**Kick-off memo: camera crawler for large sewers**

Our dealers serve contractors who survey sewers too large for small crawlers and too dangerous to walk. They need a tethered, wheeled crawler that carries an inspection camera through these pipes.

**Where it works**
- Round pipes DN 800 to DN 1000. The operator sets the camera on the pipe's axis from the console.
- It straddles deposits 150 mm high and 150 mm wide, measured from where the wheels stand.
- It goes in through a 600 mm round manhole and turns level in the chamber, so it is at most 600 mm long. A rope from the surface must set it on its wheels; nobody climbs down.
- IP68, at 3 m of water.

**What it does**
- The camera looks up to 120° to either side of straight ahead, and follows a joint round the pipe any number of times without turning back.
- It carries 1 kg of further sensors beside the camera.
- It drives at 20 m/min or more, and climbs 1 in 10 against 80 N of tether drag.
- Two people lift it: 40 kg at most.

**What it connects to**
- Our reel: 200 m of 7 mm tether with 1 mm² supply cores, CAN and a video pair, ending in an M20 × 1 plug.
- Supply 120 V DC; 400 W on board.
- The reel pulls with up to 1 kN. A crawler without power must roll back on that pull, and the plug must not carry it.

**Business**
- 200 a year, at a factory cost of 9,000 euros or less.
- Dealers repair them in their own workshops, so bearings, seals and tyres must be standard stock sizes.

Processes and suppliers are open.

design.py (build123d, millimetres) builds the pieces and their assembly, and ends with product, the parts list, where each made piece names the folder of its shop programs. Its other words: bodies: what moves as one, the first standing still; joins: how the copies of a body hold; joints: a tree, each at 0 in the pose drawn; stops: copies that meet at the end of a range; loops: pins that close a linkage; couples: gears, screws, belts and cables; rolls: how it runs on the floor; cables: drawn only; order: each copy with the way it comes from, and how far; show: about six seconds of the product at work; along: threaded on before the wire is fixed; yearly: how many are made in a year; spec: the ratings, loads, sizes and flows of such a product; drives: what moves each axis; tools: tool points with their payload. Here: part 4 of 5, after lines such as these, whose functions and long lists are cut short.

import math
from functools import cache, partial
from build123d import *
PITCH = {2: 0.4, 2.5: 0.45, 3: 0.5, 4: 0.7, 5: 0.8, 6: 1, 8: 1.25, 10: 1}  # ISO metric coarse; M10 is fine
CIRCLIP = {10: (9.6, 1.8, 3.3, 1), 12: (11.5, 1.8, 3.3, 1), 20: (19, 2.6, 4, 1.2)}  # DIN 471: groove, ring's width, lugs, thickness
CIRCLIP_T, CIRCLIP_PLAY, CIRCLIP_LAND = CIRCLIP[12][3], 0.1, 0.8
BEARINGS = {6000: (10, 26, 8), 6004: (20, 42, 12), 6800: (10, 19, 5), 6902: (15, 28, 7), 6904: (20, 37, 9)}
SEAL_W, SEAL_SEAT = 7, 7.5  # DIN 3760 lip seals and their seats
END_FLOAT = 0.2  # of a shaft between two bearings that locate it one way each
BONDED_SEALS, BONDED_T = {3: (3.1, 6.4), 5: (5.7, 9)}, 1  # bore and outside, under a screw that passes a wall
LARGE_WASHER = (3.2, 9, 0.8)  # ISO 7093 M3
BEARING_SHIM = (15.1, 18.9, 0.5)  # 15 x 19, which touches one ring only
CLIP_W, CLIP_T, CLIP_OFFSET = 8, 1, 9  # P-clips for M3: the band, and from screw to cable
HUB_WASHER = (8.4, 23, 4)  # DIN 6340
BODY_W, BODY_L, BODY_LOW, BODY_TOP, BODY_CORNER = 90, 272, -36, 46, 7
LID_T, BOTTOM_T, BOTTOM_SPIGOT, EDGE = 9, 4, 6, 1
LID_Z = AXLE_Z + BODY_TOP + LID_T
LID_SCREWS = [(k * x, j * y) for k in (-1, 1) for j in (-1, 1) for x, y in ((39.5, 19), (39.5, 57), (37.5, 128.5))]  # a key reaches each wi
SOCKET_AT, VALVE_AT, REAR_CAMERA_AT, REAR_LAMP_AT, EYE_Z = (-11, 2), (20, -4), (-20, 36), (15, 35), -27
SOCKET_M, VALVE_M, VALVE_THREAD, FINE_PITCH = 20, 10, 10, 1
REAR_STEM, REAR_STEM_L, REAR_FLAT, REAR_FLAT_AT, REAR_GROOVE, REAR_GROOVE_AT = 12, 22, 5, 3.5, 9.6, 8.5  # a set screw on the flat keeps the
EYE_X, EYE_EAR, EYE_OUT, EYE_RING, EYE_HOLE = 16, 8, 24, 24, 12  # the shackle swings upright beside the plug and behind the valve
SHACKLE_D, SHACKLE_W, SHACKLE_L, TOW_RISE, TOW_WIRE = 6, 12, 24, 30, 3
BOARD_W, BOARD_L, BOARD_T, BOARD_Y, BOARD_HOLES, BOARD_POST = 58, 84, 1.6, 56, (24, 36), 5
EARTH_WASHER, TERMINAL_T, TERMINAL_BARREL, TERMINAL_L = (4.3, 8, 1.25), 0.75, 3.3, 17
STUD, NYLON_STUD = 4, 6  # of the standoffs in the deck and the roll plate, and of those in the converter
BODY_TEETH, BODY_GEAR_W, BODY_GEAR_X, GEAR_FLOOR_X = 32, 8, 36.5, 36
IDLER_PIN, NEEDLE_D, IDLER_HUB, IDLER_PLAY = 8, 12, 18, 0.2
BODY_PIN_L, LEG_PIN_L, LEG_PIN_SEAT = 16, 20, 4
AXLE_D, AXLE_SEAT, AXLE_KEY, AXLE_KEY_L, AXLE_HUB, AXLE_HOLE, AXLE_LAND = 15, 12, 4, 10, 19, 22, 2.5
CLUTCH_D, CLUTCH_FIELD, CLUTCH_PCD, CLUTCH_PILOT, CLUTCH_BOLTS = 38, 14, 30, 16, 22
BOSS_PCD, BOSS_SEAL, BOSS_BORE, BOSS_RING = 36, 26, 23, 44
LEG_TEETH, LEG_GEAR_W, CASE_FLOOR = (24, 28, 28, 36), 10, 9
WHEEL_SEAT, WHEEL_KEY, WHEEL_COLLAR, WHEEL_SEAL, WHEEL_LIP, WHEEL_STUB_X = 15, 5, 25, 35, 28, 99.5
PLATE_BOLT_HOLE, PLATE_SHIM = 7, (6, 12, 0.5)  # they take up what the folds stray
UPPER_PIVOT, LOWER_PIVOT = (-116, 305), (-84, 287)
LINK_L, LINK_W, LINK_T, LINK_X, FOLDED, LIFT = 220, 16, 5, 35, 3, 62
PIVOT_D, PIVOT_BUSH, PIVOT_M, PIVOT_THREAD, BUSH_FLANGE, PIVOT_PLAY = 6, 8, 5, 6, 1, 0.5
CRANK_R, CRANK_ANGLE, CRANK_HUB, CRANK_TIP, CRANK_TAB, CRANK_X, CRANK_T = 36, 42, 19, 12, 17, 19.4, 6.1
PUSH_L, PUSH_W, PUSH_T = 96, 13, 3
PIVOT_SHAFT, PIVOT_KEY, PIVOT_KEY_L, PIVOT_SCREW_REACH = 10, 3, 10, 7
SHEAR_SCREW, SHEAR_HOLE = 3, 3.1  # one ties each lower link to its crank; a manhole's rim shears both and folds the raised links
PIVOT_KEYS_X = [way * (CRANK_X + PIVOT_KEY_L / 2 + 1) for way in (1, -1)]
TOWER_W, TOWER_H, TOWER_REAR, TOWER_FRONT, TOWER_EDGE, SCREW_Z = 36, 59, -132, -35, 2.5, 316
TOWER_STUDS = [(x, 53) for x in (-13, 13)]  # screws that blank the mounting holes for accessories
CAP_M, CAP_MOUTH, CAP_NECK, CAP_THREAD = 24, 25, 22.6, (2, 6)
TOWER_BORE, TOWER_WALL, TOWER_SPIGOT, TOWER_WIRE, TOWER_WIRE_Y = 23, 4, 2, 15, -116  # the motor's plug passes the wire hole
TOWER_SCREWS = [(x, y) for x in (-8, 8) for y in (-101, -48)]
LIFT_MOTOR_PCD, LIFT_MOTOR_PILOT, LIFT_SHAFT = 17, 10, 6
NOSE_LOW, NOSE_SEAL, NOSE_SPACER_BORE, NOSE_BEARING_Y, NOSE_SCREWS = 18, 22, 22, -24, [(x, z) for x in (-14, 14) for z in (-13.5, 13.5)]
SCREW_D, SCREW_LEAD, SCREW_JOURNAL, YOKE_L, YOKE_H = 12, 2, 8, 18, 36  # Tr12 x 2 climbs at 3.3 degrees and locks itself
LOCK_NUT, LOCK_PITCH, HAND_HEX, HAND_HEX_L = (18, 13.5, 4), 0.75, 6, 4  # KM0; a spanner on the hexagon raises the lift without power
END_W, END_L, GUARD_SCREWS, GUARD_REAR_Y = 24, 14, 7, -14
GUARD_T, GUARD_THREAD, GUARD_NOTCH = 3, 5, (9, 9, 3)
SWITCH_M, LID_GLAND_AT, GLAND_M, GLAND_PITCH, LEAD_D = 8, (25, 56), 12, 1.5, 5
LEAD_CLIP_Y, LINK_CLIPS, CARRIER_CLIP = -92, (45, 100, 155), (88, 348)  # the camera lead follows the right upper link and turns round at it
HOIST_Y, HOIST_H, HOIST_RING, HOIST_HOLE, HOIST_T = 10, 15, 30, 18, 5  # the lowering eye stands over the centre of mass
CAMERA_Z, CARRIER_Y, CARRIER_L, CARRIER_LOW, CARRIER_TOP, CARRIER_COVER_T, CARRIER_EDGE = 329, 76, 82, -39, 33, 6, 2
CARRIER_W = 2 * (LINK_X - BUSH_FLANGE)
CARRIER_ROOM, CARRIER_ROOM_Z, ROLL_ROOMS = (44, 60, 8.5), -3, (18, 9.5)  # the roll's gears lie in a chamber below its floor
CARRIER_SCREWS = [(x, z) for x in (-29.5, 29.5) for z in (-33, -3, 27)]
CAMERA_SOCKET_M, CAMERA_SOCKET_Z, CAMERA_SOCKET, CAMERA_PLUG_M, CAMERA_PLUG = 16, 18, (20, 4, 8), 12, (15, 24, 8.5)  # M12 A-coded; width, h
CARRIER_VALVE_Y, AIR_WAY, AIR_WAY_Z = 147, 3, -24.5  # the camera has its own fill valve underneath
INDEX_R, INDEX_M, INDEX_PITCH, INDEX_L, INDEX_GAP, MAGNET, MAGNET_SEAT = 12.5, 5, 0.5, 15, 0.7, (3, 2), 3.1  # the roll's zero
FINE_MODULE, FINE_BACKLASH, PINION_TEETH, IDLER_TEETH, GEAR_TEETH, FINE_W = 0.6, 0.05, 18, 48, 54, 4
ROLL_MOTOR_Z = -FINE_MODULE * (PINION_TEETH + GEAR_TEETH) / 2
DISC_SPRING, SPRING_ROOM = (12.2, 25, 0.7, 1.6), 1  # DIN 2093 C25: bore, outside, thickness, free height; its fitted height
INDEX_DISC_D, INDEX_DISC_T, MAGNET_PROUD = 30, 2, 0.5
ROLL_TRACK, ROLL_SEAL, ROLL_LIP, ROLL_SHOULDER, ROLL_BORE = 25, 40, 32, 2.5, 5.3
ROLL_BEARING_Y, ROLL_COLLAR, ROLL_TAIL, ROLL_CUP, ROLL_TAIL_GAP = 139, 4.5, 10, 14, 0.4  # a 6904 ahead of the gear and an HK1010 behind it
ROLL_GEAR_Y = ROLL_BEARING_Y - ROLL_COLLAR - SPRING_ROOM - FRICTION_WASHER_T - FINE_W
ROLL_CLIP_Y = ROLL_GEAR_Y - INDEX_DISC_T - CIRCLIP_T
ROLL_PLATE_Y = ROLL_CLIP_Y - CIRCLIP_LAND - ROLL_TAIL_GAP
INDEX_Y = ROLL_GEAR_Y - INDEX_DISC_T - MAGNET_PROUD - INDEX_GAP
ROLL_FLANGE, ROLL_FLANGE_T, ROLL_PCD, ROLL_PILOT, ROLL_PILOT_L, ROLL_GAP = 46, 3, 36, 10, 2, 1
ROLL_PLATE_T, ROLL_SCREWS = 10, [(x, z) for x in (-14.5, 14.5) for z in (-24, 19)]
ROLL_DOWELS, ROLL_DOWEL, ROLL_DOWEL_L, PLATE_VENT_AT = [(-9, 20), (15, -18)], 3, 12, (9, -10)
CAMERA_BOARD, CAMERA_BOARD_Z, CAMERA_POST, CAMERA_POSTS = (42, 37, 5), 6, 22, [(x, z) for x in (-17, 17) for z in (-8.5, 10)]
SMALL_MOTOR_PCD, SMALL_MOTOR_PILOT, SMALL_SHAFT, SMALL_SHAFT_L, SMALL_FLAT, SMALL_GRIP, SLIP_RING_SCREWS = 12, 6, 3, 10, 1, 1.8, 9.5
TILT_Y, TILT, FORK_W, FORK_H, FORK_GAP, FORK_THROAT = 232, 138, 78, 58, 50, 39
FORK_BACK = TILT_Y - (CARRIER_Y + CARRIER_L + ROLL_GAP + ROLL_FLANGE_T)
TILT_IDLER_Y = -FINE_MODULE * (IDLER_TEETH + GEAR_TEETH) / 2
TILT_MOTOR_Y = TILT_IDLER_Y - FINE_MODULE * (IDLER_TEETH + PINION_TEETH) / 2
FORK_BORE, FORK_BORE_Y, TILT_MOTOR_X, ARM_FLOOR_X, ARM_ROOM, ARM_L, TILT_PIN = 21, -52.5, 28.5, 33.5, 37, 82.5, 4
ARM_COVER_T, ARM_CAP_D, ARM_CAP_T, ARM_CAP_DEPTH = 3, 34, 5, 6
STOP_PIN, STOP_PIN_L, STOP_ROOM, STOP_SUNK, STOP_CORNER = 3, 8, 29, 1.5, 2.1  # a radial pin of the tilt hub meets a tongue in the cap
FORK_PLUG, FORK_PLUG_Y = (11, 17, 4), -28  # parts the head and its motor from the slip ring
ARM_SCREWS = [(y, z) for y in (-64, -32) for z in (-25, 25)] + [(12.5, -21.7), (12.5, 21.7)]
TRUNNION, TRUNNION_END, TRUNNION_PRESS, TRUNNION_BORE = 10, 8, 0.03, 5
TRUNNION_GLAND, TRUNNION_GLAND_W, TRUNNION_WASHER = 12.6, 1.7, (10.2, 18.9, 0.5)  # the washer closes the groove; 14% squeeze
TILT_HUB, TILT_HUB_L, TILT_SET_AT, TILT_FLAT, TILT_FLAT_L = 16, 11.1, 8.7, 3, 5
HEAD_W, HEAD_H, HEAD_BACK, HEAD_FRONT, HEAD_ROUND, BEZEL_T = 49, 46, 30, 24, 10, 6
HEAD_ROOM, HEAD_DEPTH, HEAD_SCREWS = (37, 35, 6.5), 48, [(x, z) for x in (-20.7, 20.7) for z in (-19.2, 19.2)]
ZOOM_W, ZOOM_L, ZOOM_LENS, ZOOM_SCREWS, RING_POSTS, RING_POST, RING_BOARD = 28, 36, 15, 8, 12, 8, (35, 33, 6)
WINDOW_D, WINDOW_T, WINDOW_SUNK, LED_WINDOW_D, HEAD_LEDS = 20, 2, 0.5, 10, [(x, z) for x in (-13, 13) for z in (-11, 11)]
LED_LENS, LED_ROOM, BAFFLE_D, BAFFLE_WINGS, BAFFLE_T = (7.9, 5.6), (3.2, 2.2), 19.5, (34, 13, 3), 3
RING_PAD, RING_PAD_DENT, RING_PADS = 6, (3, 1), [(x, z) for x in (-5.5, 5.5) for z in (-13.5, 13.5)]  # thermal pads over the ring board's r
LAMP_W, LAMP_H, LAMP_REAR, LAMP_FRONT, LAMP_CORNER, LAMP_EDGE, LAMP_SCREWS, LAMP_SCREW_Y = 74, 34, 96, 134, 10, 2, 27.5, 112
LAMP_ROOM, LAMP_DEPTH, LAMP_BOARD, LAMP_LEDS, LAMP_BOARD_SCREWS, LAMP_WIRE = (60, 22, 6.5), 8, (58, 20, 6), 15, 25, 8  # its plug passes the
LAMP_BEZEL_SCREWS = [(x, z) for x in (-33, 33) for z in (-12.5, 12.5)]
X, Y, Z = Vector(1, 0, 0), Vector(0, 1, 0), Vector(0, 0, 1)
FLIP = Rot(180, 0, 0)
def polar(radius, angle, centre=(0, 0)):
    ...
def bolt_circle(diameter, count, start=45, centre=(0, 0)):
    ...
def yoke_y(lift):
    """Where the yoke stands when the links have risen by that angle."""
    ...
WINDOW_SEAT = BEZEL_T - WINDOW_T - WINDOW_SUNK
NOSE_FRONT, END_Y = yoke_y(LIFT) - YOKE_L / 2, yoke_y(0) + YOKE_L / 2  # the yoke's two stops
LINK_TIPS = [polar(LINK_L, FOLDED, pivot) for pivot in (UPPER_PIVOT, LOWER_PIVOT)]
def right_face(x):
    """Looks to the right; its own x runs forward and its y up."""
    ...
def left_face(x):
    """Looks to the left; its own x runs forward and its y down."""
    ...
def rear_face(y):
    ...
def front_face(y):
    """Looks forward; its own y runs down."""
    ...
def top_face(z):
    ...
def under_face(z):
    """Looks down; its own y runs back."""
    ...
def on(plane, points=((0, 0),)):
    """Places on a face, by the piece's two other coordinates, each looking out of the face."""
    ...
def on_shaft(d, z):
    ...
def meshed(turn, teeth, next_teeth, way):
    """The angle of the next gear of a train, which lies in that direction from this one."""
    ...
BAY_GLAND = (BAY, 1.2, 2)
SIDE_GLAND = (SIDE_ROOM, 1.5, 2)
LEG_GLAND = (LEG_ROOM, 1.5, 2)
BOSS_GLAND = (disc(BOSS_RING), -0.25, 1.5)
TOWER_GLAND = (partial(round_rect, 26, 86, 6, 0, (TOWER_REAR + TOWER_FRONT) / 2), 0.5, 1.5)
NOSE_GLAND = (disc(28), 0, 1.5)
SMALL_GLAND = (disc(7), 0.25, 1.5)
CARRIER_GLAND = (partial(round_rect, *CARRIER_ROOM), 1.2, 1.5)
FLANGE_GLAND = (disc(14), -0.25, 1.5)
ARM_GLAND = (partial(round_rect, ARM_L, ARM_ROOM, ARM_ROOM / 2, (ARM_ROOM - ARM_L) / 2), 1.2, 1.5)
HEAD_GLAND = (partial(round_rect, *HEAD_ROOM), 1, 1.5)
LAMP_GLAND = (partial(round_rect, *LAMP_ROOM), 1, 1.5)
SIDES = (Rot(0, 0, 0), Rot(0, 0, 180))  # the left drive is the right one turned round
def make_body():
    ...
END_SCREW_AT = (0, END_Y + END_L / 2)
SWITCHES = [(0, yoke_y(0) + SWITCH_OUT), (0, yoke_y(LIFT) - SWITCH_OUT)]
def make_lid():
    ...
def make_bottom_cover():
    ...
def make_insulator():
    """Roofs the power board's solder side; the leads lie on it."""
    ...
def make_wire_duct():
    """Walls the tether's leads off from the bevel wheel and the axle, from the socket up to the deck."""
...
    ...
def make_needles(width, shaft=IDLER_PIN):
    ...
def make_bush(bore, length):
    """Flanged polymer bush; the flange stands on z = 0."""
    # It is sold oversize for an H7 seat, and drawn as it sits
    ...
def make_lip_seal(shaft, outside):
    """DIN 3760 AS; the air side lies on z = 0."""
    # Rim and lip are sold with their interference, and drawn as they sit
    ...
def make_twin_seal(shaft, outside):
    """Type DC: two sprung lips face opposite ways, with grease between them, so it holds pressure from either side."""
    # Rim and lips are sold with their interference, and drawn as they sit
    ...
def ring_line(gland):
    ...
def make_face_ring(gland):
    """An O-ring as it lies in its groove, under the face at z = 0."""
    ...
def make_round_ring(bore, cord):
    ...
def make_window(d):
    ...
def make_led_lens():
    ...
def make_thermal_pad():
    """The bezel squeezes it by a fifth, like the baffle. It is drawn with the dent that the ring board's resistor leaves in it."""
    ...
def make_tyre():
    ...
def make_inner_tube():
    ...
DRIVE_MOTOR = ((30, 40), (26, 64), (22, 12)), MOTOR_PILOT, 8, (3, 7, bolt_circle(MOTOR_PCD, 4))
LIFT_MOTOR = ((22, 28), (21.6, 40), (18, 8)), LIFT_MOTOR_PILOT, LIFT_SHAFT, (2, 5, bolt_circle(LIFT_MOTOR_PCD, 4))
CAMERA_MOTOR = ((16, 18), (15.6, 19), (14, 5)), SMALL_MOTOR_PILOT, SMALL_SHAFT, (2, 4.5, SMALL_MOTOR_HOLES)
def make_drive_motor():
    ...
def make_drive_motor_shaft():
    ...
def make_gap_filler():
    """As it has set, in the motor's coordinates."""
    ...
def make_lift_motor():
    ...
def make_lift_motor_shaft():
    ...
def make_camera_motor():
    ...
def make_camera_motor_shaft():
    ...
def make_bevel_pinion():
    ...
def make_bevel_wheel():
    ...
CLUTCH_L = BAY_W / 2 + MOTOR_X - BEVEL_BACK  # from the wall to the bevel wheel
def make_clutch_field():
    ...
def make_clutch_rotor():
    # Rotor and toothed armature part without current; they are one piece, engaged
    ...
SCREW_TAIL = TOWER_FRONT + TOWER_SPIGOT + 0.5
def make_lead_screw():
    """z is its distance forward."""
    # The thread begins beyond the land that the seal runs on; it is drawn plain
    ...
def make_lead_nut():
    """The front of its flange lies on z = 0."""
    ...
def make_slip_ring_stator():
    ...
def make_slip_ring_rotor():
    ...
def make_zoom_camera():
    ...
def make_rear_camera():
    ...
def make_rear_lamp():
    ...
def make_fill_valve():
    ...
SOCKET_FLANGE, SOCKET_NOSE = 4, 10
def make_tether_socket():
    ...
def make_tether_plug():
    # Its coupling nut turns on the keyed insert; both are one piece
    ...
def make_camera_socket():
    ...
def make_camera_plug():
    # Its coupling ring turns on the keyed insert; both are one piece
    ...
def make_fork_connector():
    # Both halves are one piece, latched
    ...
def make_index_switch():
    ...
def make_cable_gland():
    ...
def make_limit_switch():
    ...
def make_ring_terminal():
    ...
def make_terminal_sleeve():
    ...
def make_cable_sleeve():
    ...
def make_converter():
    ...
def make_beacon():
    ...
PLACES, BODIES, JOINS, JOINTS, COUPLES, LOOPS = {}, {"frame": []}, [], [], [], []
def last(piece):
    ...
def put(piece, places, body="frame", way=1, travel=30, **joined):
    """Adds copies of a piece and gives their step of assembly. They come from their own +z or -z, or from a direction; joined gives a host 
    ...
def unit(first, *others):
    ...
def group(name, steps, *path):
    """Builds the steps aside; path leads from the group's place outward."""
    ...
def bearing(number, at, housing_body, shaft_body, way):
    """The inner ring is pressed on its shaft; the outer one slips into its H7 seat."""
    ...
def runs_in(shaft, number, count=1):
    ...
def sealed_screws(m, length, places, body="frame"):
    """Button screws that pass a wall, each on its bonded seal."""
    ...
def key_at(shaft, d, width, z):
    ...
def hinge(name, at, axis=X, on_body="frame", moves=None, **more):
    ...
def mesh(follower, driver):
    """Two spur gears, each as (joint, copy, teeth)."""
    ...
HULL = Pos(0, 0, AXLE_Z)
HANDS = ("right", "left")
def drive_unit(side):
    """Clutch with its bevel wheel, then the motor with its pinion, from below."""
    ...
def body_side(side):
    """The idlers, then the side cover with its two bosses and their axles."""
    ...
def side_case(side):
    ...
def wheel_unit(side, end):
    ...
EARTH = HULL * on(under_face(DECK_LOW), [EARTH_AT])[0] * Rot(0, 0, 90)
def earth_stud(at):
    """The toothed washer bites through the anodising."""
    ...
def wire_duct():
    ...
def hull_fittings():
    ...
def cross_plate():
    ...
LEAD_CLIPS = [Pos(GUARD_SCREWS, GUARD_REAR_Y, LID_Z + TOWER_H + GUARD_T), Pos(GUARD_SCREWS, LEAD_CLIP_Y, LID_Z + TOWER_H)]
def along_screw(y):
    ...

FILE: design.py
def lift_drive():
    """The lid with the lift's housing, motor, screw and yoke."""
    lid, under, yoke = top_face(LID_Z), under_face(LID_Z - LID_T), yoke_y(0)
    motor, bushes = along_screw(LIFT_MOTOR_Y), (right_face(TOWER_W / 2), left_face(-TOWER_W / 2))
    cap = on(rear_face(TOWER_REAR), [(0, SCREW_Z)])[0]
    housing = [put("Lift housing", lid.location)]
    housing += [
        *[put("Pivot shaft bush", on(face, [LOWER_PIVOT]), press="Lift housing-1") for face in bushes],
        unit(put("Lift motor", motor, way=-1, travel=120), put("Lift motor shaft", motor, "lift screw")),
        put("Cap screw M2x10", [along_screw(TOWER_FRONT + TOWER_SPIGOT) * Pos(*p) for p in bolt_circle(LIFT_MOTOR_PCD, 4)]),
        *group("housing cap", [put("Housing cap", cap), put("Cap ring", cap * Pos(0, 0, -CAP_THREAD[0] / 2), way=-1)], -Y * 20),
        put("Button screw M3x6", on(rear_face(TOWER_REAR), [(x, LID_Z + z) for x, z in TOWER_STUDS])),
    ]
    nose = [put("Bearing block", Pos(0, TOWER_FRONT, SCREW_Z))]
    screw = [put("Lead screw", along_screw(0), "lift screw")]
    screw += [  # the seal goes on from the journal's end, over a fitting sleeve, and never meets the thread
        put("Screw seal", along_screw(NOSE_BEARING_Y + BEARINGS[6000][2]), way=-1, press="Bearing block-1"),
        bearing(6000, along_screw(NOSE_BEARING_Y), "frame", "lift screw", -1),
        put("Lock nut", along_screw(NOSE_BEARING_Y) * FLIP, "lift screw", glue="Lead screw-1"),
    ]
    runs_in("Lead screw-1", 6000)
    nose += [
        *group("lead screw", screw, -Y * 110),
        put("Bearing spacer", along_screw(TOWER_FRONT + TOWER_SPIGOT), way=-1),
        put("Block ring", on(rear_face(TOWER_FRONT), [(0, SCREW_Z)])),
    ]
    housing += [*group("bearing block", nose, Y * 30), put("Cap screw M3x25", on(front_face(TOWER_FRONT + NOSE_GRIP), [(x, SCREW_Z + z) for x, z in NOSE_SCREWS]))]
    slider = [
        put("Yoke", Pos(0, yoke, SCREW_Z), "yoke"),
        put("Lead nut", along_screw(END_Y), "yoke"),
        put("Countersunk screw M4x12", [along_screw(END_Y) * Pos(*p) for p in NUT_HOLES], "yoke", glue="Yoke-1"),
        put("Cap screw M4x6", on(under_face(SCREW_Z - YOKE_H / 2), [(0, yoke)]), "yoke", glue="Yoke-1"),
    ]
    end = [put("End block", Pos(*END_SCREW_AT, LID_Z)), put("End bush", along_screw(END_Y + END_L), press="End block-1")]
    guard = [
        put("Screw guard", Pos(0, 0, LID_Z + TOWER_H)),
        put("Lowering eye", on(right_face(-HOIST_T / 2), [(HOIST_Y, LID_Z + TOWER_H + GUARD_T)]), way=Z, weld="Screw guard-1"),
    ]
    steps = [
        put("Lid", lid.location),
        put("Limit switch", on(lid, SWITCHES)),
        put("Cable gland", on(lid, [LID_GLAND_AT])),
        put("Housing ring", lid.location),
        put("Small ring", on(lid, [END_SCREW_AT])),
        *group("lift housing", housing, Z * 30),
        put("Countersunk screw M4x16", on(under, TOWER_SCREWS)),
        *group("yoke", slider, Y * 50),  # the screw is turned to draw it on
        *group("end block", end, Y * 30),
        put("Countersunk screw M4x16", on(under, [END_SCREW_AT])),
        *group("guard", guard, Z * 30),
        put("Button screw M3x8", on(lid.offset(TOWER_H + GUARD_T), [p for p in GUARD_HOLES if p != (GUARD_SCREWS, GUARD_REAR_Y)])),
        put(f"Cable clip {LEAD_D}", LEAD_CLIPS),
        *[put(f"Button screw M3x{length}", at * Pos(0, 0, 2 * CLIP_T)) for at, length in zip(LEAD_CLIPS, (10, 6))],
    ]
    JOINTS.append({"name": "yoke", "type": "slide", "on": "frame", "moves": "yoke", "at": [0, yoke, SCREW_Z], "axis": [0, -1, 0], "range": [0, yoke - yoke_y(LIFT)]})
    hinge("lift screw", (0, 0, SCREW_Z), Y)
    COUPLES.append({"follows": "lift screw", "drive": "yoke", "ratio": 360 / SCREW_LEAD, "between": ["Lead screw-1", "Lead nut-1"], "unit": True})
    return [put("Bay ring", HULL * Pos(0, 0, BODY_TOP)), *group("lid", steps, Z * 30), put("Cap screw M4x12", on(top_face(LID_Z - LID_T + 4), LID_SCREWS))]


def beside(hand, x, point):
    """A place on the right (1) or left (-1) of the lift, looking outward."""
    return on(right_face(x) if hand > 0 else left_face(-x), [point])[0]


def bushed_link(piece, name, hand, x, thickness, eyes, start, angle):
    """A link with its bushes, built aside; x is its inner face."""
    steps = [put(piece, right_face(x if hand > 0 else -x - thickness).location * Pos(*start) * Rot(0, 0, angle), name)]
    steps.append(put(f"Link bush {thickness}", [beside(hand, x, eye) * FLIP for eye in eyes], name, press=last(piece)))
    return group(f"{HANDS[hand < 0]} {piece.lower()}", steps, X * hand * 30)


LINK_CLIPS_AT = [beside(1, LINK_X + LINK_T, polar(along, FOLDED, UPPER_PIVOT)) * Rot(0, 0, 90 + FOLDED) for along in LINK_CLIPS]
CARRIER_CLIP_AT = beside(1, CARRIER_W / 2, CARRIER_CLIP) * Rot(0, 0, 90)


def lead_clips(places, body):
    return [put(f"Cable clip {LEAD_D}", places, body), put("Button screw M3x6", [at * Pos(0, 0, 2 * CLIP_T) for at in places], body)]


def lift_links():
    shaft = right_face(0).location * Pos(*LOWER_PIVOT) * Rot(0, 0, FOLDED)
    pin, trunnion = polar(CRANK_R, FOLDED + CRANK_ANGLE, LOWER_PIVOT), (yoke_y(0), SCREW_Z)
    slope = math.degrees(math.atan2(trunnion[1] - pin[1], trunnion[0] - pin[0]))
    steps, later = [put("Pivot shaft", shaft, "lower links", travel=90)], []
    hinge("lift", (0, *LOWER_PIVOT), moves="lower links", range=[0, LIFT])
    hinge("carrier", (0, *LINK_TIPS[1]), on_body="lower links", range=[-LIFT, 0])
    for hand, word in zip((1, -1), HANDS):
        push, upper, outside = f"{word} push link", f"{word} upper link", LINK_X + LINK_T
        steps += [
            put("Key 3x10", key_at(shaft, PIVOT_SHAFT, PIVOT_KEY, PIVOT_KEYS_X[hand < 0]), "lower links", travel=10),
            put(f"{word.title()} crank", shaft * Pos(0, 0, hand * CRANK_X), "lower links", hand),
            *bushed_link("Push link", push, hand, PUSH_X + BUSH_FLANGE, PUSH_T, (pin, trunnion), pin, slope),
            put(f"Shoulder screw {PUSH_T}", beside(hand, PUSH_X, pin), "lower links", glue=f"{word.title()} crank-1"),
            put(f"Shoulder screw {PUSH_T}", beside(hand, PUSH_X, trunnion), "yoke", glue="Yoke-1"),
            *bushed_link("Lower link", "lower links", hand, LINK_X, LINK_T, LINK_TIPS[1:], LOWER_PIVOT, FOLDED),
            put("Shaft washer", beside(hand, outside, LOWER_PIVOT), "lower links"),
            put("Button screw M4x8", beside(hand, outside + 1, LOWER_PIVOT), "lower links", glue="Pivot shaft-1"),
            put(f"Button screw M{SHEAR_SCREW}x12", beside(hand, outside, polar(CRANK_TAB, FOLDED, LOWER_PIVOT)), "lower links", glue=f"{word.title()} crank-1"),
        ]
        later += [
            put(f"Shoulder screw {LINK_T}", beside(hand, CARRIER_W / 2, LINK_TIPS[1]), "carrier", glue="Carrier-1"),
            *bushed_link("Upper link", upper, hand, LINK_X, LINK_T, (UPPER_PIVOT, LINK_TIPS[0]), UPPER_PIVOT, FOLDED),
            put(f"Shoulder screw {LINK_T}", beside(hand, CARRIER_W / 2, UPPER_PIVOT), glue="Lift housing-1"),
            put(f"Shoulder screw {LINK_T}", beside(hand, CARRIER_W / 2, LINK_TIPS[0]), "carrier", glue="Carrier-1"),
        ]
        hinge(push, (hand * PUSH_X, *pin), on_body="lower links")
        hinge(upper, (hand * LINK_X, *UPPER_PIVOT))
        LOOPS.append({"between": [push, "yoke"], "at": [hand * PUSH_X, *trunnion], "axis": [1, 0, 0]})
        LOOPS.append({"between": [upper, "carrier"], "at": [hand * LINK_X, *LINK_TIPS[0]], "axis": [1, 0, 0]})
    return [*steps, *camera_carrier(), *later, *lead_clips(LINK_CLIPS_AT, "right upper link"), *lead_clips([CARRIER_CLIP_AT], "carrier")]


TILT_AT, CAMERA = Pos(0, TILT_Y, CAMERA_Z), Pos(0, 0, CAMERA_Z)
ZOOM_Y = HEAD_FRONT - HEAD_DEPTH


def camera_head():
    at = lambda plane, points=((0, 0),): [TILT_AT * place for place in on(plane, points)]
    posts, glass = front_face(ZOOM_Y + ZOOM_L), front_face(HEAD_FRONT + WINDOW_SEAT)
    zoom = [
        put("Zoom camera", at(front_face(ZOOM_Y)), "head"),
        put("Standoff M2x8", at(posts, RING_HOLES), "head"),
        put("Ring board", at(posts.offset(RING_POST)), "head"),
        put("Cap screw M2x5", at(posts.offset(RING_POST + BOARD_T), RING_HOLES), "head"),
        put("Light baffle", at(posts.offset(RING_POST + BOARD_T)), "head"),
        put("Thermal pad", at(posts.offset(RING_POST + BOARD_T), RING_PADS), "head", glue="Ring board-1"),
    ]
    bezel = [
        put("Head bezel", at(front_face(HEAD_FRONT)), "head"),
        put("Window", at(glass), "head", glue="Head bezel-1"),
        put("LED window", at(glass, HEAD_LEDS), "head", glue="Head bezel-1"),
        put("LED lens", at(glass.offset(-LED_LENS[1]), HEAD_LEDS), "head", -1, glue="Head bezel-1"),
    ]
    steps = [
        put("Head", TILT_AT, "head"),
        *group("zoom camera", zoom, Y * 60),
        *sealed_screws(3, 12, at(rear_face(-HEAD_BACK), ZOOM_HOLES), "head"),
        put("Head ring", at(front_face(HEAD_FRONT)), "head"),
        *group("head bezel", bezel, Y * 20),
        put("Cap screw M2.5x8", at(front_face(HEAD_FRONT + 3), HEAD_SCREWS), "head"),
    ]
    return group("head", steps, Y * 70)


def in_arm(hand, x, points=((0, 0),)):
    return [TILT_AT * beside(hand, x, point) for point in points]


def camera_fork():
    """The trunnions are pressed first; their seals and bearings go on from outside, and come off that way."""
    floor, rear = ARM_FLOOR_X - TRUNNION_SEAT, rear_face(-FORK_BACK)
    steps = [
        put("Fork", TILT_AT, "fork"),
        *camera_head(),
        put("Drive trunnion", in_arm(1, 0), "head", press="Head-1"),  # both go in wet with sealant
        put("Wire trunnion", in_arm(-1, 0), "head", press="Head-1"),
        put("Cable sleeve", in_arm(-1, TRUNNION_X), "head", glue="Wire trunnion-1"),  # against chafing; the camera's air passes it
    ]
    for hand in (1, -1):
        steps += [
            put("Trunnion ring", in_arm(hand, floor - TRUNNION_GLAND_W / 2), "fork"),
            put("Trunnion washer", in_arm(hand, floor), "fork"),
            put("Bearing shim", in_arm(hand, floor + TRUNNION_WASHER[2]), "fork"),
            bearing(6800, in_arm(hand, ARM_FLOOR_X - BEARINGS[6800][2])[0], "fork", "head", 1),
        ]
    hub, spring = in_arm(1, ARM_FLOOR_X)[0], ARM_FLOOR_X + CIRCLIP_LAND + CIRCLIP_T
    clutch = [
        put("Tilt hub", hub, "head"),
        put("Tilt stop pin", hub * SIDES[1] * on_shaft(TRUNNION_END + 2 * END_FLOAT, TILT_SET_AT), "head", press="Tilt hub-1"),
        put("Tilt gear", in_arm(1, TILT_GEAR_X), "head", -1),
        put("Friction washer", in_arm(1, spring + SPRING_ROOM), "head", -1),
        put("Disc spring", in_arm(1, spring), "head", -1),
        put("Circlip 12", in_arm(1, spring - CIRCLIP_T), "head", -1, snap="Tilt hub-1"),  # a sleeve presses it home against the spring
    ]
    steps += [
        put("Circlip 10", in_arm(-1, TRUNNION_CLIP_X), "head", snap="Wire trunnion-1"),
        *group("tilt clutch", clutch, X * 30),
        put("Set screw M3x5", hub * on_shaft(TILT_HUB, TILT_SET_AT), "head", travel=10, glue="Tilt hub-1"),
        put("Flange ring", TILT_AT * rear.location, "fork"),
        put("Roll shaft", CAMERA * front_face(ROLL_BEARING_Y).location, "fork", -1),
        put("Countersunk screw M3x8", [TILT_AT * place for place in on(rear.offset(ROLL_FLANGE_T), bolt_circle(ROLL_PCD, 4))], "fork"),
    ]
    hinge("camera roll", TILT_AT.position, Y, "carrier", "fork")
    hinge("tilt", TILT_AT.position, X, "fork", "head", range=[-TILT, TILT])
    return group("fork", steps, Y * 60)


def tilt_drive():
    """It follows the slip ring, whose leads are drawn through the empty cross bore and latched into the connector in the left arm."""
    half, idler_turn = FORK_W / 2, meshed(0, GEAR_TEETH, IDLER_TEETH, 180)
    motor, pinion_turn = in_arm(1, TILT_MOTOR_X, [(TILT_MOTOR_Y, 0)])[0], meshed(idler_turn, IDLER_TEETH, PINION_TEETH, 180)
    steps = [
        unit(put("Camera motor", motor * Rot(0, 0, 90), "fork", -1, 90), put("Camera motor shaft", motor * Rot(0, 0, pinion_turn), "tilt motor")),
        put("Cap screw M2x5", in_arm(1, TILT_MOTOR_X + SMALL_GRIP, TILT_MOTOR_HOLES), "fork"),
        put("Camera pinion", in_arm(1, TILT_GEAR_X, [(TILT_MOTOR_Y, 0)])[0] * Rot(0, 0, pinion_turn), "tilt motor", glue="Camera motor shaft-1"),
        put("Tilt idler pin", in_arm(1, ARM_FLOOR_X - 5, [(TILT_IDLER_Y, 0)]), "fork", press="Fork-1"),
        put("Tilt idler", in_arm(1, ARM_FLOOR_X + IDLER_PLAY, [(TILT_IDLER_Y, 0)])[0] * Rot(0, 0, idler_turn), "tilt idler"),
        put("Fork connector", in_arm(-1, ARM_FLOOR_X, [(FORK_PLUG_Y, 0)]), "fork", glue="Fork-1"),
    ]
    for hand in (1, -1):
        steps += [put("Arm ring", in_arm(hand, half), "fork"), put("Arm cover", in_arm(hand, half), "fork")]
        steps.append(put("Countersunk screw M3x8", in_arm(hand, half + ARM_COVER_T, ARM_SCREWS), "fork"))
    hinge("tilt idler", (0, TILT_Y + TILT_IDLER_Y, CAMERA_Z), X, "fork")
    hinge("tilt motor", motor.position, X, "fork")
    mesh(("tilt idler", "Tilt idler-1", IDLER_TEETH), ("tilt", "Tilt gear-1", GEAR_TEETH))
    mesh(("tilt motor", "Camera pinion-1", PINION_TEETH), ("tilt idler", "Tilt idler-1", IDLER_TEETH))
    return steps


LAMP = Pos(0, LAMP_FRONT, CAMERA_Z + CARRIER_TOP + LAMP_H / 2)


def lamp_unit():
    at = lambda plane, points=((0, 0),): [LAMP * place for place in on(plane, points)]
    bezel = [
        put("Lamp bezel", at(front_face(0))[0] * Rot(0, 0, 180), "carrier"),
        put("Window", at(front_face(WINDOW_SEAT), LAMP_WINDOWS), "carrier", glue="Lamp bezel-1"),
    ]
    steps = [
        put("Lamp housing", LAMP, "carrier"),
        put("Lamp board", at(front_face(-LAMP_DEPTH)), "carrier"),
        put("Cap screw M2.5x6", at(front_face(BOARD_T - LAMP_DEPTH), LAMP_BOARD_HOLES), "carrier"),
        put("Lamp ring", at(front_face(0)), "carrier"),
        *group("lamp bezel", bezel, Y * 20),
        put("Cap screw M2.5x8", at(front_face(3), LAMP_BEZEL_SCREWS), "carrier"),
    ]
    top = top_face(CAMERA_Z + CARRIER_TOP)
    return [put("Flange ring", on(top, [(0, LAMP_SCREW_Y)]), "carrier"), *group("lamp", steps, Z * 20), put("Cap screw M4x35", on(top.offset(LAMP_GRIP), LAMP_HOLES), "carrier")]


def camera_carrier():
    at = lambda y, points=((0, 0),): [CAMERA * place for place in on(rear_face(y), points)]
    ahead = lambda y, z=0: CAMERA * Pos(0, 0, z) * front_face(y).location
    back, outside, spring = ROLL_PLATE_Y - ROLL_PLATE_T, CARRIER_Y - CARRIER_COVER_T, ROLL_BEARING_Y - ROLL_COLLAR
    index = [put("Index disc", ahead(ROLL_GEAR_Y - INDEX_DISC_T), "fork"), put("Index magnet", ahead(INDEX_Y + INDEX_GAP, INDEX_R), "fork", -1, glue="Index disc-1")]
    steps = [put("Carrier", CAMERA * Pos(0, CARRIER_Y, 0), "carrier")]
    steps += [
        put("Fill valve", on(under_face(CAMERA_Z + CARRIER_LOW), [(0, CARRIER_VALVE_Y)]), "carrier"),
        put("Roll dowel", at(ROLL_PLATE_Y + ROLL_DOWEL_L / 2, ROLL_DOWELS), "carrier", travel=70, press="Carrier-1"),
        bearing(6904, ahead(ROLL_BEARING_Y), "carrier", "fork", 1),
        put("Bore circlip", ahead(BORE_CLIP_Y), "carrier", snap="Carrier-1"),
        put("Roll seal", ahead(CARRIER_Y + CARRIER_L) * FLIP, "carrier", -1, press="Carrier-1"),
        *camera_fork(),
        put("Circlip 20", at(ROLL_BEARING_Y), "fork", travel=70, snap="Roll shaft-1"),
        put("Disc spring", at(spring), "fork", travel=70),
        put("Friction washer", at(spring - SPRING_ROOM), "fork", travel=70),
        put("Roll gear", ahead(ROLL_GEAR_Y), "fork", -1, 70),
        *group("index disc", index, -Y * 70),
        put("Circlip 12", ahead(ROLL_CLIP_Y), "fork", -1, 70, snap="Roll shaft-1"),  # a sleeve presses it home against the spring
    ]
    runs_in("Roll shaft-1", 6904)
    tilt = tilt_drive()
    motor, turn = ahead(ROLL_PLATE_Y - SMALL_GRIP, ROLL_MOTOR_Z), Rot(0, 0, meshed(0, GEAR_TEETH, PINION_TEETH, 90))
    plate = [
        put("Roll plate", at(ROLL_PLATE_Y), "carrier"),
        unit(put("Roll needle cup", at(ROLL_PLATE_Y), "carrier", press="Roll plate-1"), put("Roll needles", at(ROLL_PLATE_Y), "carrier")),
        unit(put("Camera motor", motor, "carrier", -1), put("Camera motor shaft", motor * turn, "roll motor")),
        put("Cap screw M2x5", [motor * Pos(*p, SMALL_GRIP) for p in SMALL_MOTOR_HOLES], "carrier"),
        put("Camera pinion", ahead(ROLL_GEAR_Y, ROLL_MOTOR_Z) * turn, "roll motor", glue="Camera motor shaft-2"),
        put("Index switch", at(INDEX_Y, [(0, INDEX_R)]), "carrier", glue="Roll plate-1"),
        put(f"Standoff M3x{CAMERA_POST}", at(back, CAMERA_POSTS), "carrier"),
    ]
    cover = [put("Carrier cover", at(CARRIER_Y), "carrier"), put("Camera socket", at(outside, [(0, CAMERA_SOCKET_Z)]), "carrier")]
    steps += [
        *group("roll drive", plate, -Y * 70),
        put("Cap screw M3x16", at(back, ROLL_SCREWS), "carrier", travel=60),
        # The slip ring finds the shaft's axis before its screws are tightened; silicone couples its rotor without side load, and parts for service
        unit(put("Slip ring stator", at(back), "carrier", travel=60), put("Slip ring rotor", at(back), "fork", glue="Roll shaft-1")),
        put("Cap screw M2.5x6", at(back - 2, SLIP_RING_HOLES), "carrier", travel=60),
        *tilt,
        *lamp_unit(),  # its plug is brought out before the board goes in
        put("Camera board", at(back - CAMERA_POST, [(0, CAMERA_BOARD_Z)]), "carrier"),
        put("Cap screw M3x5", at(back - CAMERA_POST - BOARD_T, CAMERA_POSTS), "carrier"),
        put("Carrier ring", at(CARRIER_Y, [(0, CARRIER_ROOM_Z)]), "carrier"),
        *group("carrier cover", cover, -Y * 20),
        put("Countersunk screw M3x12", at(outside, CARRIER_SCREWS), "carrier"),
    ]
    hinge("roll motor", motor.position, Y, "carrier")
    mesh(("roll motor", "Camera pinion-2", PINION_TEETH), ("camera roll", "Roll gear-1", GEAR_TEETH))
    return group("camera", steps, Z * 100)


TYRES = []
PLUG = HULL * on(rear_face(-BODY_L / 2 - SOCKET_FLANGE - 0.5), [SOCKET_AT])[0]
CAMERA_LEAD = CAMERA * on(rear_face(CARRIER_Y - CARRIER_COVER_T - CAMERA_SOCKET[1]), [(0, CAMERA_SOCKET_Z)])[0]
SHACKLE = HULL * on(rear_face(-BODY_L / 2 - EYE_OUT), [(EYE_X, EYE_Z)])[0] * Rot(-TOW_RISE, 0, 0) * Pos(0, 0, (EYE_HOLE - SHACKLE_D) / 2)
ORDER = [
    put("Body", HULL),
    *earth_stud(EARTH),
    *[step for side in SIDES for step in drive_unit(side)],
    *wire_duct(),
    *[step for side in SIDES for step in body_side(side)],
    *hull_fittings(),
    *lift_drive(),
    *lift_links(),
    put("Camera plug", CAMERA_LEAD, "carrier", travel=CAMERA_PLUG[2] + 0.5),
    *[step for side in SIDES for step in side_case(side)],
    *cross_plate(),
    *[step for side in SIDES for end in (-1, 1) for step in wheel_unit(side, end)],
    put("Tether plug", PLUG),
    put("Shackle", SHACKLE, way=Vector(0, -1, -1).normalized()),
    put("Shackle pin", SHACKLE * Rot(0, 90, 0)),
]


def copies(piece, shape):
    return [at * shape for at in PLACES[piece]]


if __name__ == "__main__":
    assembly = Compound(children=[
        *copies("Body", make_body()),  # Body
        *copies("Ring terminal", make_ring_terminal()),  # Ring terminal
        *copies("Terminal sleeve", make_terminal_sleeve()),  # Terminal sleeve
        *copies("Wire duct", make_wire_duct()),  # Wire duct
        *copies("Insert M3", make_insert()),  # Insert M3
        *copies("Clutch field", make_clutch_field()),  # Clutch field
        *copies("Clutch rotor", make_clutch_rotor()),  # Clutch rotor
        *copies("Bevel wheel", make_bevel_wheel()),  # Bevel wheel
        *copies("Drive motor", make_drive_motor()),  # Drive motor
        *copies("Drive motor shaft", make_drive_motor_shaft()),  # Drive motor shaft
        *copies("Motor bracket", make_motor_bracket()),  # Motor bracket
        *copies("Bevel pinion", make_bevel_pinion()),  # Bevel pinion
        *copies("Gap filler", make_gap_filler()),  # Gap filler
        *copies("Body idler pin", make_dowel_pin(IDLER_PIN, BODY_PIN_L)),  # Body idler pin
        *copies("Body idler", make_body_idler()),  # Body idler
        *copies("Needle cup 8", make_needle_cup(8)),  # Needle cup 8
        *copies("Needles 8", make_needles(8)),  # Needles 8

        *copies("Side ring", make_face_ring(SIDE_GLAND)),  # Side ring
        *copies("Side cover", make_side_cover()),  # Side cover
        *copies("Boss ring", make_face_ring(BOSS_GLAND)),  # Boss ring
        *copies("Boss", make_boss()),  # Boss
        *copies("Boss seal", make_lip_seal(AXLE_D, BOSS_SEAL)),  # Boss seal
        *copies("Bearing 6902 outer ring", make_outer_ring(6902)),  # Bearing 6902 outer ring
        *copies("Bearing 6902 inner ring", make_inner_ring(6902)),  # Bearing 6902 inner ring
        *copies("Driven axle", make_driven_axle()),  # Driven axle
        *copies("Axle gear", make_axle_gear()),  # Axle gear
        *copies("Idle axle", make_idle_axle()),  # Idle axle
        *copies("Tether socket", make_tether_socket()),  # Tether socket
        *copies("Fill valve", make_fill_valve()),  # Fill valve
        *copies("Rear camera", make_rear_camera()),  # Rear camera
        *copies("Rear camera ring", make_round_ring((REAR_GROOVE + REAR_STEM) / 2 - 1.5, 1.5)),  # Rear camera ring
        *copies("Small ring", make_face_ring(SMALL_GLAND)),  # Small ring
        *copies("Rear lamp", make_rear_lamp()),  # Rear lamp
        *copies("Tow eye", make_tow_eye()),  # Tow eye
        *copies("Drive board", make_drive_board()),  # Drive board
        *copies("Control board", make_control_board()),  # Control board
        *copies("Bay ring", make_face_ring(BAY_GLAND)),  # Bay ring
        *copies("Bottom cover", make_bottom_cover()),  # Bottom cover
        *copies("Converter", make_converter()),  # Converter
        *copies("Power board", make_power_board()),  # Power board
        *copies("Nylon standoff", make_standoff(3, BOARD_POST, NYLON_STUD)),  # Nylon standoff
        *copies("Insulator", make_insulator()),  # Insulator
        *copies("Beacon", make_beacon()),  # Beacon
        *copies("Lift housing", make_lift_housing()),  # Lift housing
        *copies("Pivot shaft bush", make_bush(PIVOT_SHAFT, 10)),  # Pivot shaft bush
        *copies("Lift motor", make_lift_motor()),  # Lift motor
        *copies("Lift motor shaft", make_lift_motor_shaft()),  # Lift motor shaft
        *copies("Housing cap", make_housing_cap()),  # Housing cap
        *copies("Cap ring", make_round_ring((CAP_NECK + CAP_MOUTH) / 2 - 1.5, 1.5)),  # Cap ring
        *copies("Bearing block", make_bearing_block()),  # Bearing block
        *copies("Lead screw", make_lead_screw()),  # Lead screw
        *copies("Lock nut", make_lock_nut()),  # Lock nut
        *copies("Bearing 6000 outer ring", make_outer_ring(6000)),  # Bearing 6000 outer ring
        *copies("Bearing 6000 inner ring", make_inner_ring(6000)),  # Bearing 6000 inner ring
        *copies("Screw seal", make_twin_seal(SCREW_D, NOSE_SEAL)),  # Screw seal
        *copies("Bearing spacer", make_bearing_spacer()),  # Bearing spacer
        *copies("Block ring", make_face_ring(NOSE_GLAND)),  # Block ring
        *copies("Yoke", make_yoke()),  # Yoke
        *copies("Lead nut", make_lead_nut()),  # Lead nut
        *copies("End block", make_end_block()),  # End block
        *copies("End bush", make_bush(SCREW_JOURNAL, 10)),  # End bush
        *copies("Lid", make_lid()),  # Lid
        *copies("Limit switch", make_limit_switch()),  # Limit switch
        *copies("Cable gland", make_cable_gland()),  # Cable gland
        *copies("Housing ring", make_face_ring(TOWER_GLAND)),  # Housing ring
        *copies("Screw guard", make_screw_guard()),  # Screw guard
        *copies("Lowering eye", make_lowering_eye()),  # Lowering eye
        *copies("Cable clip 5", make_cable_clip(LEAD_D)),  # Cable clip 5
        *copies("Pivot shaft", make_pivot_shaft()),  # Pivot shaft
        *copies("Right crank", make_right_crank()),  # Right crank
        *copies("Push link", make_push_link()),  # Push link
        *copies("Link bush 3", make_bush(PIVOT_D, PUSH_T + BUSH_FLANGE)),  # Link bush 3
        *copies("Shoulder screw 3", make_shoulder_screw(3)),  # Shoulder screw 3
        *copies("Lower link", make_lower_link()),  # Lower link
        *copies("Link bush 5", make_bush(PIVOT_D, LINK_T + BUSH_FLANGE)),  # Link bush 5
        *copies("Shoulder screw 5", make_shoulder_screw(5)),  # Shoulder screw 5
        *copies("Upper link", make_upper_link()),  # Upper link
        *copies("Left crank", make_left_crank()),  # Left crank
        *copies("Carrier", make_carrier()),  # Carrier
        *copies("Bearing 6904 outer ring", make_outer_ring(6904)),  # Bearing 6904 outer ring
        *copies("Bearing 6904 inner ring", make_inner_ring(6904)),  # Bearing 6904 inner ring
        *copies("Roll needle cup", make_needle_cup(ROLL_PLATE_T, ROLL_TAIL)),  # Roll needle cup
        *copies("Roll needles", make_needles(ROLL_PLATE_T, ROLL_TAIL)),  # Roll needles
        *copies("Roll dowel", make_dowel_pin(ROLL_DOWEL, ROLL_DOWEL_L)),  # Roll dowel
        *copies("Roll seal", make_twin_seal(ROLL_TRACK, ROLL_SEAL)),  # Roll seal
        *copies("Fork", make_fork()),  # Fork
        *copies("Trunnion ring", make_round_ring((TRUNNION + TRUNNION_GLAND) / 2 - 1.5, 1.5)),  # Trunnion ring
        *copies("Trunnion washer", make_washer(*TRUNNION_WASHER)),  # Trunnion washer
        *copies("Bearing 6800 outer ring", make_outer_ring(6800)),  # Bearing 6800 outer ring
        *copies("Bearing 6800 inner ring", make_inner_ring(6800)),  # Bearing 6800 inner ring
        *copies("Camera motor", make_camera_motor()),  # Camera motor
        *copies("Camera motor shaft", make_camera_motor_shaft()),  # Camera motor shaft
        *copies("Camera pinion", make_camera_pinion()),  # Camera pinion
        *copies("Tilt idler pin", make_dowel_pin(TILT_PIN, 10)),  # Tilt idler pin
        *copies("Tilt idler", make_tilt_idler()),  # Tilt idler
        *copies("Zoom camera", make_zoom_camera()),  # Zoom camera
        *copies("Ring board", make_ring_board()),  # Ring board
        *copies("Light baffle", make_light_baffle()),  # Light baffle
        *copies("Thermal pad", make_thermal_pad()),  # Thermal pad
        *copies("Head bezel", make_head_bezel()),  # Head bezel
        *copies("Window", make_window(WINDOW_D)),  # Window
        *copies("LED window", make_window(LED_WINDOW_D)),  # LED window
        *copies("LED lens", make_led_lens()),  # LED lens
        *copies("Head", make_head()),  # Head
        *copies("Bonded ring 3", make_bonded_ring(3)),  # Bonded ring 3
        *copies("Bonded lip 3", make_bonded_lip(3)),  # Bonded lip 3
        *copies("Head ring", make_face_ring(HEAD_GLAND)),  # Head ring
        *copies("Drive trunnion", make_drive_trunnion()),  # Drive trunnion
        *copies("Wire trunnion", make_wire_trunnion()),  # Wire trunnion
        *copies("Cable sleeve", make_cable_sleeve()),  # Cable sleeve
        *copies("Tilt gear", make_tilt_gear()),  # Tilt gear
        *copies("Tilt hub", make_tilt_hub()),  # Tilt hub
        *copies("Friction washer", make_friction_washer()),  # Friction washer
        *copies("Disc spring", make_disc_spring()),  # Disc spring
        *copies("Tilt stop pin", make_dowel_pin(STOP_PIN, STOP_PIN_L)),  # Tilt stop pin
        *copies("Fork connector", make_fork_connector()),  # Fork connector
        *copies("Arm ring", make_face_ring(ARM_GLAND)),  # Arm ring
        *copies("Arm cover", make_arm_cover()),  # Arm cover
        *copies("Flange ring", make_face_ring(FLANGE_GLAND)),  # Flange ring
        *copies("Roll shaft", make_roll_shaft()),  # Roll shaft
        *copies("Roll gear", make_roll_gear()),  # Roll gear
        *copies("Index disc", make_index_disc()),  # Index disc
        *copies("Index magnet", make_magnet()),  # Index magnet
        *copies("Index switch", make_index_switch()),  # Index switch
        *copies("Roll plate", make_roll_plate()),  # Roll plate
        *copies("Slip ring stator", make_slip_ring_stator()),  # Slip ring stator
        *copies("Slip ring rotor", make_slip_ring_rotor()),  # Slip ring rotor
        *copies("Carrier cover", make_carrier_cover()),  # Carrier cover
        *copies("Camera socket", make_camera_socket()),  # Camera socket
        *copies("Camera plug", make_camera_plug()),  # Camera plug
        *copies("Camera board", make_camera_board()),  # Camera board
        *copies("Carrier ring", make_face_ring(CARRIER_GLAND)),  # Carrier ring
        *copies("Lamp bezel", make_lamp_bezel()),  # Lamp bezel
        *copies("Lamp housing", make_lamp_housing()),  # Lamp housing
        *copies("Lamp board", make_lamp_board()),  # Lamp board
        *copies("Lamp ring", make_face_ring(LAMP_GLAND)),  # Lamp ring
        *copies("Gear case", make_gear_case()),  # Gear case
        *copies("Leg idler pin", make_dowel_pin(IDLER_PIN, LEG_PIN_L, 5)),  # Leg idler pin
        *copies("Bonded ring 5", make_bonded_ring(5)),  # Bonded ring 5
        *copies("Bonded lip 5", make_bonded_lip(5)),  # Bonded lip 5
        *copies("Case cover", make_case_cover()),  # Case cover
        *copies("Wheel seal", make_twin_seal(BEARINGS[6004][0], WHEEL_SEAL)),  # Wheel seal
        *copies("Input gear", make_input_gear()),  # Input gear
        *copies("Leg idler", make_leg_idler()),  # Leg idler
        *copies("Needle cup 10", make_needle_cup(10)),  # Needle cup 10
        *copies("Needles 10", make_needles(10)),  # Needles 10
        *copies("Wheel shaft", make_wheel_shaft()),  # Wheel shaft
        *copies("Wheel gear", make_wheel_gear()),  # Wheel gear
        *copies("Bearing 6004 outer ring", make_outer_ring(6004)),  # Bearing 6004 outer ring
        *copies("Bearing 6004 inner ring", make_inner_ring(6004)),  # Bearing 6004 inner ring
        *copies("Leg ring", make_face_ring(LEG_GLAND)),  # Leg ring
        *copies("Cross plate", make_cross_plate()),  # Cross plate
        *copies("Shim", make_washer(*PLATE_SHIM)),  # Shim
        *copies("Hub spacer", make_hub_spacer()),  # Hub spacer
        *copies("Rim half", make_rim_half()),  # Rim half
        *copies("Tyre", make_tyre()),  # Tyre
        *copies("Inner tube", make_inner_tube()),  # Inner tube
        *copies("Tether plug", make_tether_plug()),  # Tether plug
        *copies("Shackle", make_shackle()),  # Shackle
        *copies("Shackle pin", make_shackle_pin()),  # Shackle pin
        *copies("Bearing shim", make_washer(*BEARING_SHIM)),  # Bearing shim
        *copies("Button screw M3x10", make_button_screw(3, 10)),  # Button screw M3x10
        *copies("Button screw M3x12", make_button_screw(3, 12)),  # Button screw M3x12
        *copies("Button screw M3x4", make_button_screw(3, 4)),  # Button screw M3x4
        *copies("Button screw M3x6", make_button_screw(3, 6)),  # Button screw M3x6
        *copies("Button screw M3x8", make_button_screw(3, 8)),  # Button screw M3x8
        *copies("Button screw M4x6", make_button_screw(4, 6)),  # Button screw M4x6
        *copies("Button screw M4x8", make_button_screw(4, 8)),  # Button screw M4x8
        *copies("Button screw M5x12", make_button_screw(5, 12)),  # Button screw M5x12
        *copies("Button screw M5x8", make_button_screw(5, 8)),  # Button screw M5x8
        *copies("Button screw M6x16", make_button_screw(6, 16)),  # Button screw M6x16
        *copies("Cap screw M2.5x6", make_cap_screw(2.5, 6)),  # Cap screw M2.5x6
        *copies("Cap screw M2.5x8", make_cap_screw(2.5, 8)),  # Cap screw M2.5x8
        *copies("Cap screw M2x10", make_cap_screw(2, 10)),  # Cap screw M2x10
        *copies("Cap screw M2x5", make_cap_screw(2, 5)),  # Cap screw M2x5
        *copies("Cap screw M3x10", make_cap_screw(3, 10)),  # Cap screw M3x10
        *copies("Cap screw M3x16", make_cap_screw(3, 16)),  # Cap screw M3x16
        *copies("Cap screw M3x25", make_cap_screw(3, 25)),  # Cap screw M3x25
        *copies("Cap screw M3x5", make_cap_screw(3, 5)),  # Cap screw M3x5
        *copies("Cap screw M3x8", make_cap_screw(3, 8)),  # Cap screw M3x8
        *copies("Cap screw M4x12", make_cap_screw(4, 12)),  # Cap screw M4x12
        *copies("Cap screw M4x35", make_cap_screw(4, 35)),  # Cap screw M4x35
        *copies("Cap screw M4x6", make_cap_screw(4, 6)),  # Cap screw M4x6
        *copies("Cap screw M5x12", make_cap_screw(5, 12)),  # Cap screw M5x12
        *copies("Cap screw M5x16", make_cap_screw(5, 16)),  # Cap screw M5x16
        *copies("Cap screw M8x20", make_cap_screw(8, 20)),  # Cap screw M8x20
        *copies("Circlip 10", make_circlip(10)),  # Circlip 10
        *copies("Circlip 12", make_circlip(12)),  # Circlip 12
        *copies("Circlip 20", make_circlip(20)),  # Circlip 20
        *copies("Bore circlip", make_bore_circlip()),  # Bore circlip
        *copies("Contact washer", make_washer(*EARTH_WASHER)),  # Contact washer
        *copies("Countersunk screw M3x10", make_countersunk_screw(3, 10)),  # Countersunk screw M3x10
        *copies("Countersunk screw M3x12", make_countersunk_screw(3, 12)),  # Countersunk screw M3x12
        *copies("Countersunk screw M3x8", make_countersunk_screw(3, 8)),  # Countersunk screw M3x8
        *copies("Countersunk screw M4x12", make_countersunk_screw(4, 12)),  # Countersunk screw M4x12
        *copies("Countersunk screw M4x16", make_countersunk_screw(4, 16)),  # Countersunk screw M4x16
        *copies("Key 2x12", make_key(2, 12)),  # Key 2x12
        *copies("Key 3x10", make_key(3, 10)),  # Key 3x10
        *copies("Key 3x16", make_key(3, 16)),  # Key 3x16
        *copies("Key 4x10", make_key(4, 10)),  # Key 4x10
        *copies("Key 5x10", make_key(5, 10)),  # Key 5x10
        *copies("Key 5x25", make_key(5, 25)),  # Key 5x25
        *copies("Large washer", make_washer(*LARGE_WASHER)),  # Large washer
        *copies("Set screw M3x5", make_set_screw(3, 5)),  # Set screw M3x5
        *copies("Shaft washer", make_washer(4.3, 12, 1)),  # Shaft washer
        *copies("Standoff M2x8", make_standoff(2, RING_POST, 3)),  # Standoff M2x8
        *copies("Standoff M3x22", make_standoff(3, CAMERA_POST, STUD)),  # Standoff M3x22
        *copies("Standoff M3x5", make_standoff(3, BOARD_POST, STUD)),  # Standoff M3x5
        *copies("Wheel washer", make_washer(*HUB_WASHER)),  # Wheel washer
    ])


# ================================================================ the product
ALUMINIUM, STAINLESS, HARD_STAINLESS, GEAR_STEEL = "aluminium 6061-T6", "stainless steel 304", "stainless steel 420", "case-hardening steel 16MnCr5"
MADE = {
    (ALUMINIUM, "natural anodised aluminium"): [
        "Body", "Lid", "Bottom cover", "Motor bracket", "Gear case", "Case cover", "Rim half", "Lift housing", "Housing cap", "Bearing block", "Bearing spacer", "End block",
        "Yoke", "Carrier", "Carrier cover", "Roll plate", "Lamp housing", "Lamp bezel", "Fork", "Arm cover", "Head", "Head bezel",
    ],
    (STAINLESS, "stainless steel"): [
        "Side cover", "Tow eye", "Boss", "Driven axle", "Idle axle", "Hub spacer", "Screw guard", "Pivot shaft", "Right crank", "Left crank",
        "Upper link", "Lower link", "Push link", "Drive trunnion", "Wire trunnion", "Camera pinion", "Lowering eye", "Tilt hub", "Friction washer", "Index disc",
    ],
    (HARD_STAINLESS, "stainless steel"): ["Wheel shaft", "Roll shaft"],
    (GEAR_STEEL, "steel"): ["Axle gear", "Body idler", "Input gear", "Leg idler", "Wheel gear"],
    ("mild steel S235", "#3c4250 paint"): ["Cross plate"],
    ("brass C360", "brass"): ["Roll gear", "Tilt gear", "Tilt idler"],
    ("FR4", "green plastic"): list(BOARDS),
    ("silicone", "black rubber"): ["Light baffle"],
    ("PA12", "white plastic"): ["Wire duct"],
    ("PC V0", "black plastic"): ["Insulator"],
}
SCREW_NORMS = {"Cap": "ISO4762", "Countersunk": "ISO10642", "Button": "ISO7380", "Set": "ISO4026"}


def thread(d, start, end, at=(0, 0), male=False, pitch=None):
    return {"male": male, "d": d, "pitch": pitch or PITCH[d], "from": [*at, start], "to": [*at, end]}


def bought(name, material, finish, grams=None, threads=None, **more):
    return {"bought": name, "material": material, "finish": finish, **({"grams": grams} if grams else {}), **({"threads": threads} if threads else {}), **more}


def o_ring(bore, cord):
    return bought(f"O-ring {bore:g} x {cord:g}, NBR 70, ISO 3601", "rubber NBR", "black rubber")


def face_ring(gland):
    return o_ring(round(2 * (ring_line(gland).length / math.pi - gland[2]) - 0.5) / 2, gland[2])


def motor_pair(piece, name, motor, grams):
    m, depth, holes = motor[3]
    return {piece: bought(name, "steel", "black paint", grams, [thread(m, 0, -depth, p) for p in holes]), f"{piece} shaft": bought(name, "steel C45", "steel")}


def standoff(m, length, stud, material="brass", finish="brass"):
    threads = [thread(m, 0, -stud, male=True), thread(m, length, length - min(length - 1, 2.5 * m))]
    return bought(f"male-female hexagon standoff M{m} x {length} + {stud}, {material}", material, finish, threads=threads)


def bush(bore, length):
    return bought(f"flanged plain bush {bore} x {bore + 2} x {length}, plastic", "filled pa6 with solid lubricant", "dark grey plastic")


def lip_seal(shaft, outside, kind="DC, two sprung lips back to back, stainless springs"):
    return bought(f"rotary shaft seal {shaft} x {outside} x {SEAL_W}, type {kind}, nbr", "rubber NBR", "black rubber")


TYRE_NAME = "pneumatic tyre 2.50-4 with inner tube, 220 x 65, 75 kg at 2 bar, block tread"
CLUTCH_NAME = "electromagnetic tooth clutch 24 V 6 W, 12 N m, bore 10, bearing-mounted"
SCREW_NAME = "lead screw Tr12 x 2, stainless, with machined ends and flanged bronze nut"
TERMINAL_NAME = "crimp ring terminal M4, red, 0.5-1.5 mm2"
SLIP_RING_NAME = "capsule slip ring 12.4 mm, 12 ways of 2 A"
SHACKLE_NAME = "D-shackle 6 mm with screw pin, stainless, working load 3 kN"
PIECES = {name: {"folder": name.lower().replace(" ", "_"), "material": material, "finish": finish} for (material, finish), names in MADE.items() for name in names}
PIECES["Housing cap"]["threads"] = [thread(CAP_M, -CAP_THREAD[0], -CAP_THREAD[1], male=True, pitch=FINE_PITCH)]
PIECES["Lift housing"]["threads"] = [{"male": False, "d": CAP_M, "pitch": FINE_PITCH, "from": [0, TOWER_REAR + CAP_THREAD[0], SCREW_H], "to": [0, TOWER_REAR + CAP_THREAD[1] + 2, SCREW_H]}]
PIECES |= {name: {"bought": f"{SCREW_NORMS[name.split()[0]]} {name.split()[-1]}", "material": STAINLESS, "finish": "stainless steel"} for name in PLACES if " screw M" in name}
PIECES |= {f"Bearing {number} {ring} ring": {"bought": f"BEARING {number}"} for number in BEARINGS for ring in ("inner", "outer")}
PIECES |= {f"{part} {w}": bought(f"needle roller bearing with drawn cup, 8 x 12 x {w}, DIN 618", "bearing steel 100Cr6", "bright steel") for part in ("Needle cup", "Needles") for w in (BODY_GEAR_W, LEG_GEAR_W)}
PIECES |= {f"Key {w}x{l}": bought(f"parallel key DIN6885 A {w} x {w} x {l}, stainless", STAINLESS, "bright steel") for w, l in ((3, 10), (5, 25))}
PIECES |= {f"Key {w}x{l}": bought(f"parallel key DIN6885 A {w} x {w} x {l}, steel", "steel C45", "bright steel") for w, l in ((2, 12), (3, 16), (4, 10), (5, 10))}
for m, (bore, outside) in BONDED_SEALS.items():
    name = f"bonded seal M{m}, {bore} x {outside} x {BONDED_T}, stainless and nitrile"
    PIECES |= {f"Bonded ring {m}": bought(name, STAINLESS, "stainless steel"), f"Bonded lip {m}": bought(name, "rubber NBR", "black rubber")}
PIECES |= {f"Circlip {d}": bought(f"shaft circlip DIN 471 {d} x {t}, groove {groove} x {t + CIRCLIP_PLAY:g}", "spring steel", "blackened spring steel", flexible=True) for d, (groove, _, _, t) in CIRCLIP.items()}
PIECES |= {f"Link bush {t}": bush(PIVOT_D, t + BUSH_FLANGE) for t in (PUSH_T, LINK_T)}
PIECES |= {
    f"Shoulder screw {t}": bought(f"shoulder screw 6 x {t + BUSH_FLANGE + PIVOT_PLAY}, M5, stainless", STAINLESS, "stainless steel", threads=[thread(PIVOT_M, 0, -PIVOT_THREAD, male=True)]) for t in (PUSH_T, LINK_T)
}
PIECES |= {
    "Tyre": bought(TYRE_NAME, "rubber", "black rubber", 520),
    "Inner tube": bought(TYRE_NAME, "butyl rubber", "black rubber", 130, flexible=True),
    **motor_pair("Drive motor", "coreless planetary gear motor 30 mm, 24 V 70 W, 66:1, 112 rpm, 3.2 N m, encoder", DRIVE_MOTOR, 400),
    **motor_pair("Lift motor", "planetary gear motor 22 mm, 24 V 20 W, 90 rpm, 0.8 N m, encoder", LIFT_MOTOR, 160),
    **motor_pair("Camera motor", "planetary gear motor 16 mm, 12 V 2 W, 15 rpm, 0.35 N m, encoder", CAMERA_MOTOR, 45),
    "Clutch field": bought(CLUTCH_NAME, "steel", "zinc steel", 100, [thread(3, 0, 7, p) for p in bolt_circle(CLUTCH_PCD, 3, 180)]),
    "Clutch rotor": bought(CLUTCH_NAME, "steel", "zinc steel", 100, [thread(3, CLUTCH_L, CLUTCH_L - 7, p) for p in bolt_circle(CLUTCH_BOLTS, 4)]),
    "Bevel pinion": bought("stock bevel gear, module 1.5, 15 teeth, hardened, bore 8 with keyway, hub ground to 15 m5", "steel C45", "blackened steel"),
    "Bevel wheel": bought("stock bevel gear, module 1.5, 30 teeth, hardened, bore 16", "steel C45", "blackened steel"),
    "Gap filler": bought("two-part heat-conducting potting resin, 2 W/m K", "soft polyurethane resin", "blue plastic"),
    "Lead screw": bought(SCREW_NAME, STAINLESS, "stainless steel", threads=[thread(BEARINGS[6000][0], SCREW_TAIL, NOSE_BEARING_Y, male=True, pitch=LOCK_PITCH)]),
    "Lock nut": bought("bearing lock nut KM0, M10 x 0.75, DIN 981", "steel C45", "bright steel", threads=[thread(BEARINGS[6000][0], 0, LOCK_NUT[2], pitch=LOCK_PITCH)]),
    "Lead nut": bought(SCREW_NAME, "phosphor bronze", "bronze"),
    "Slip ring stator": bought(SLIP_RING_NAME, "ABS", "black plastic", 8),
    "Slip ring rotor": bought(SLIP_RING_NAME, "ABS", "black plastic"),
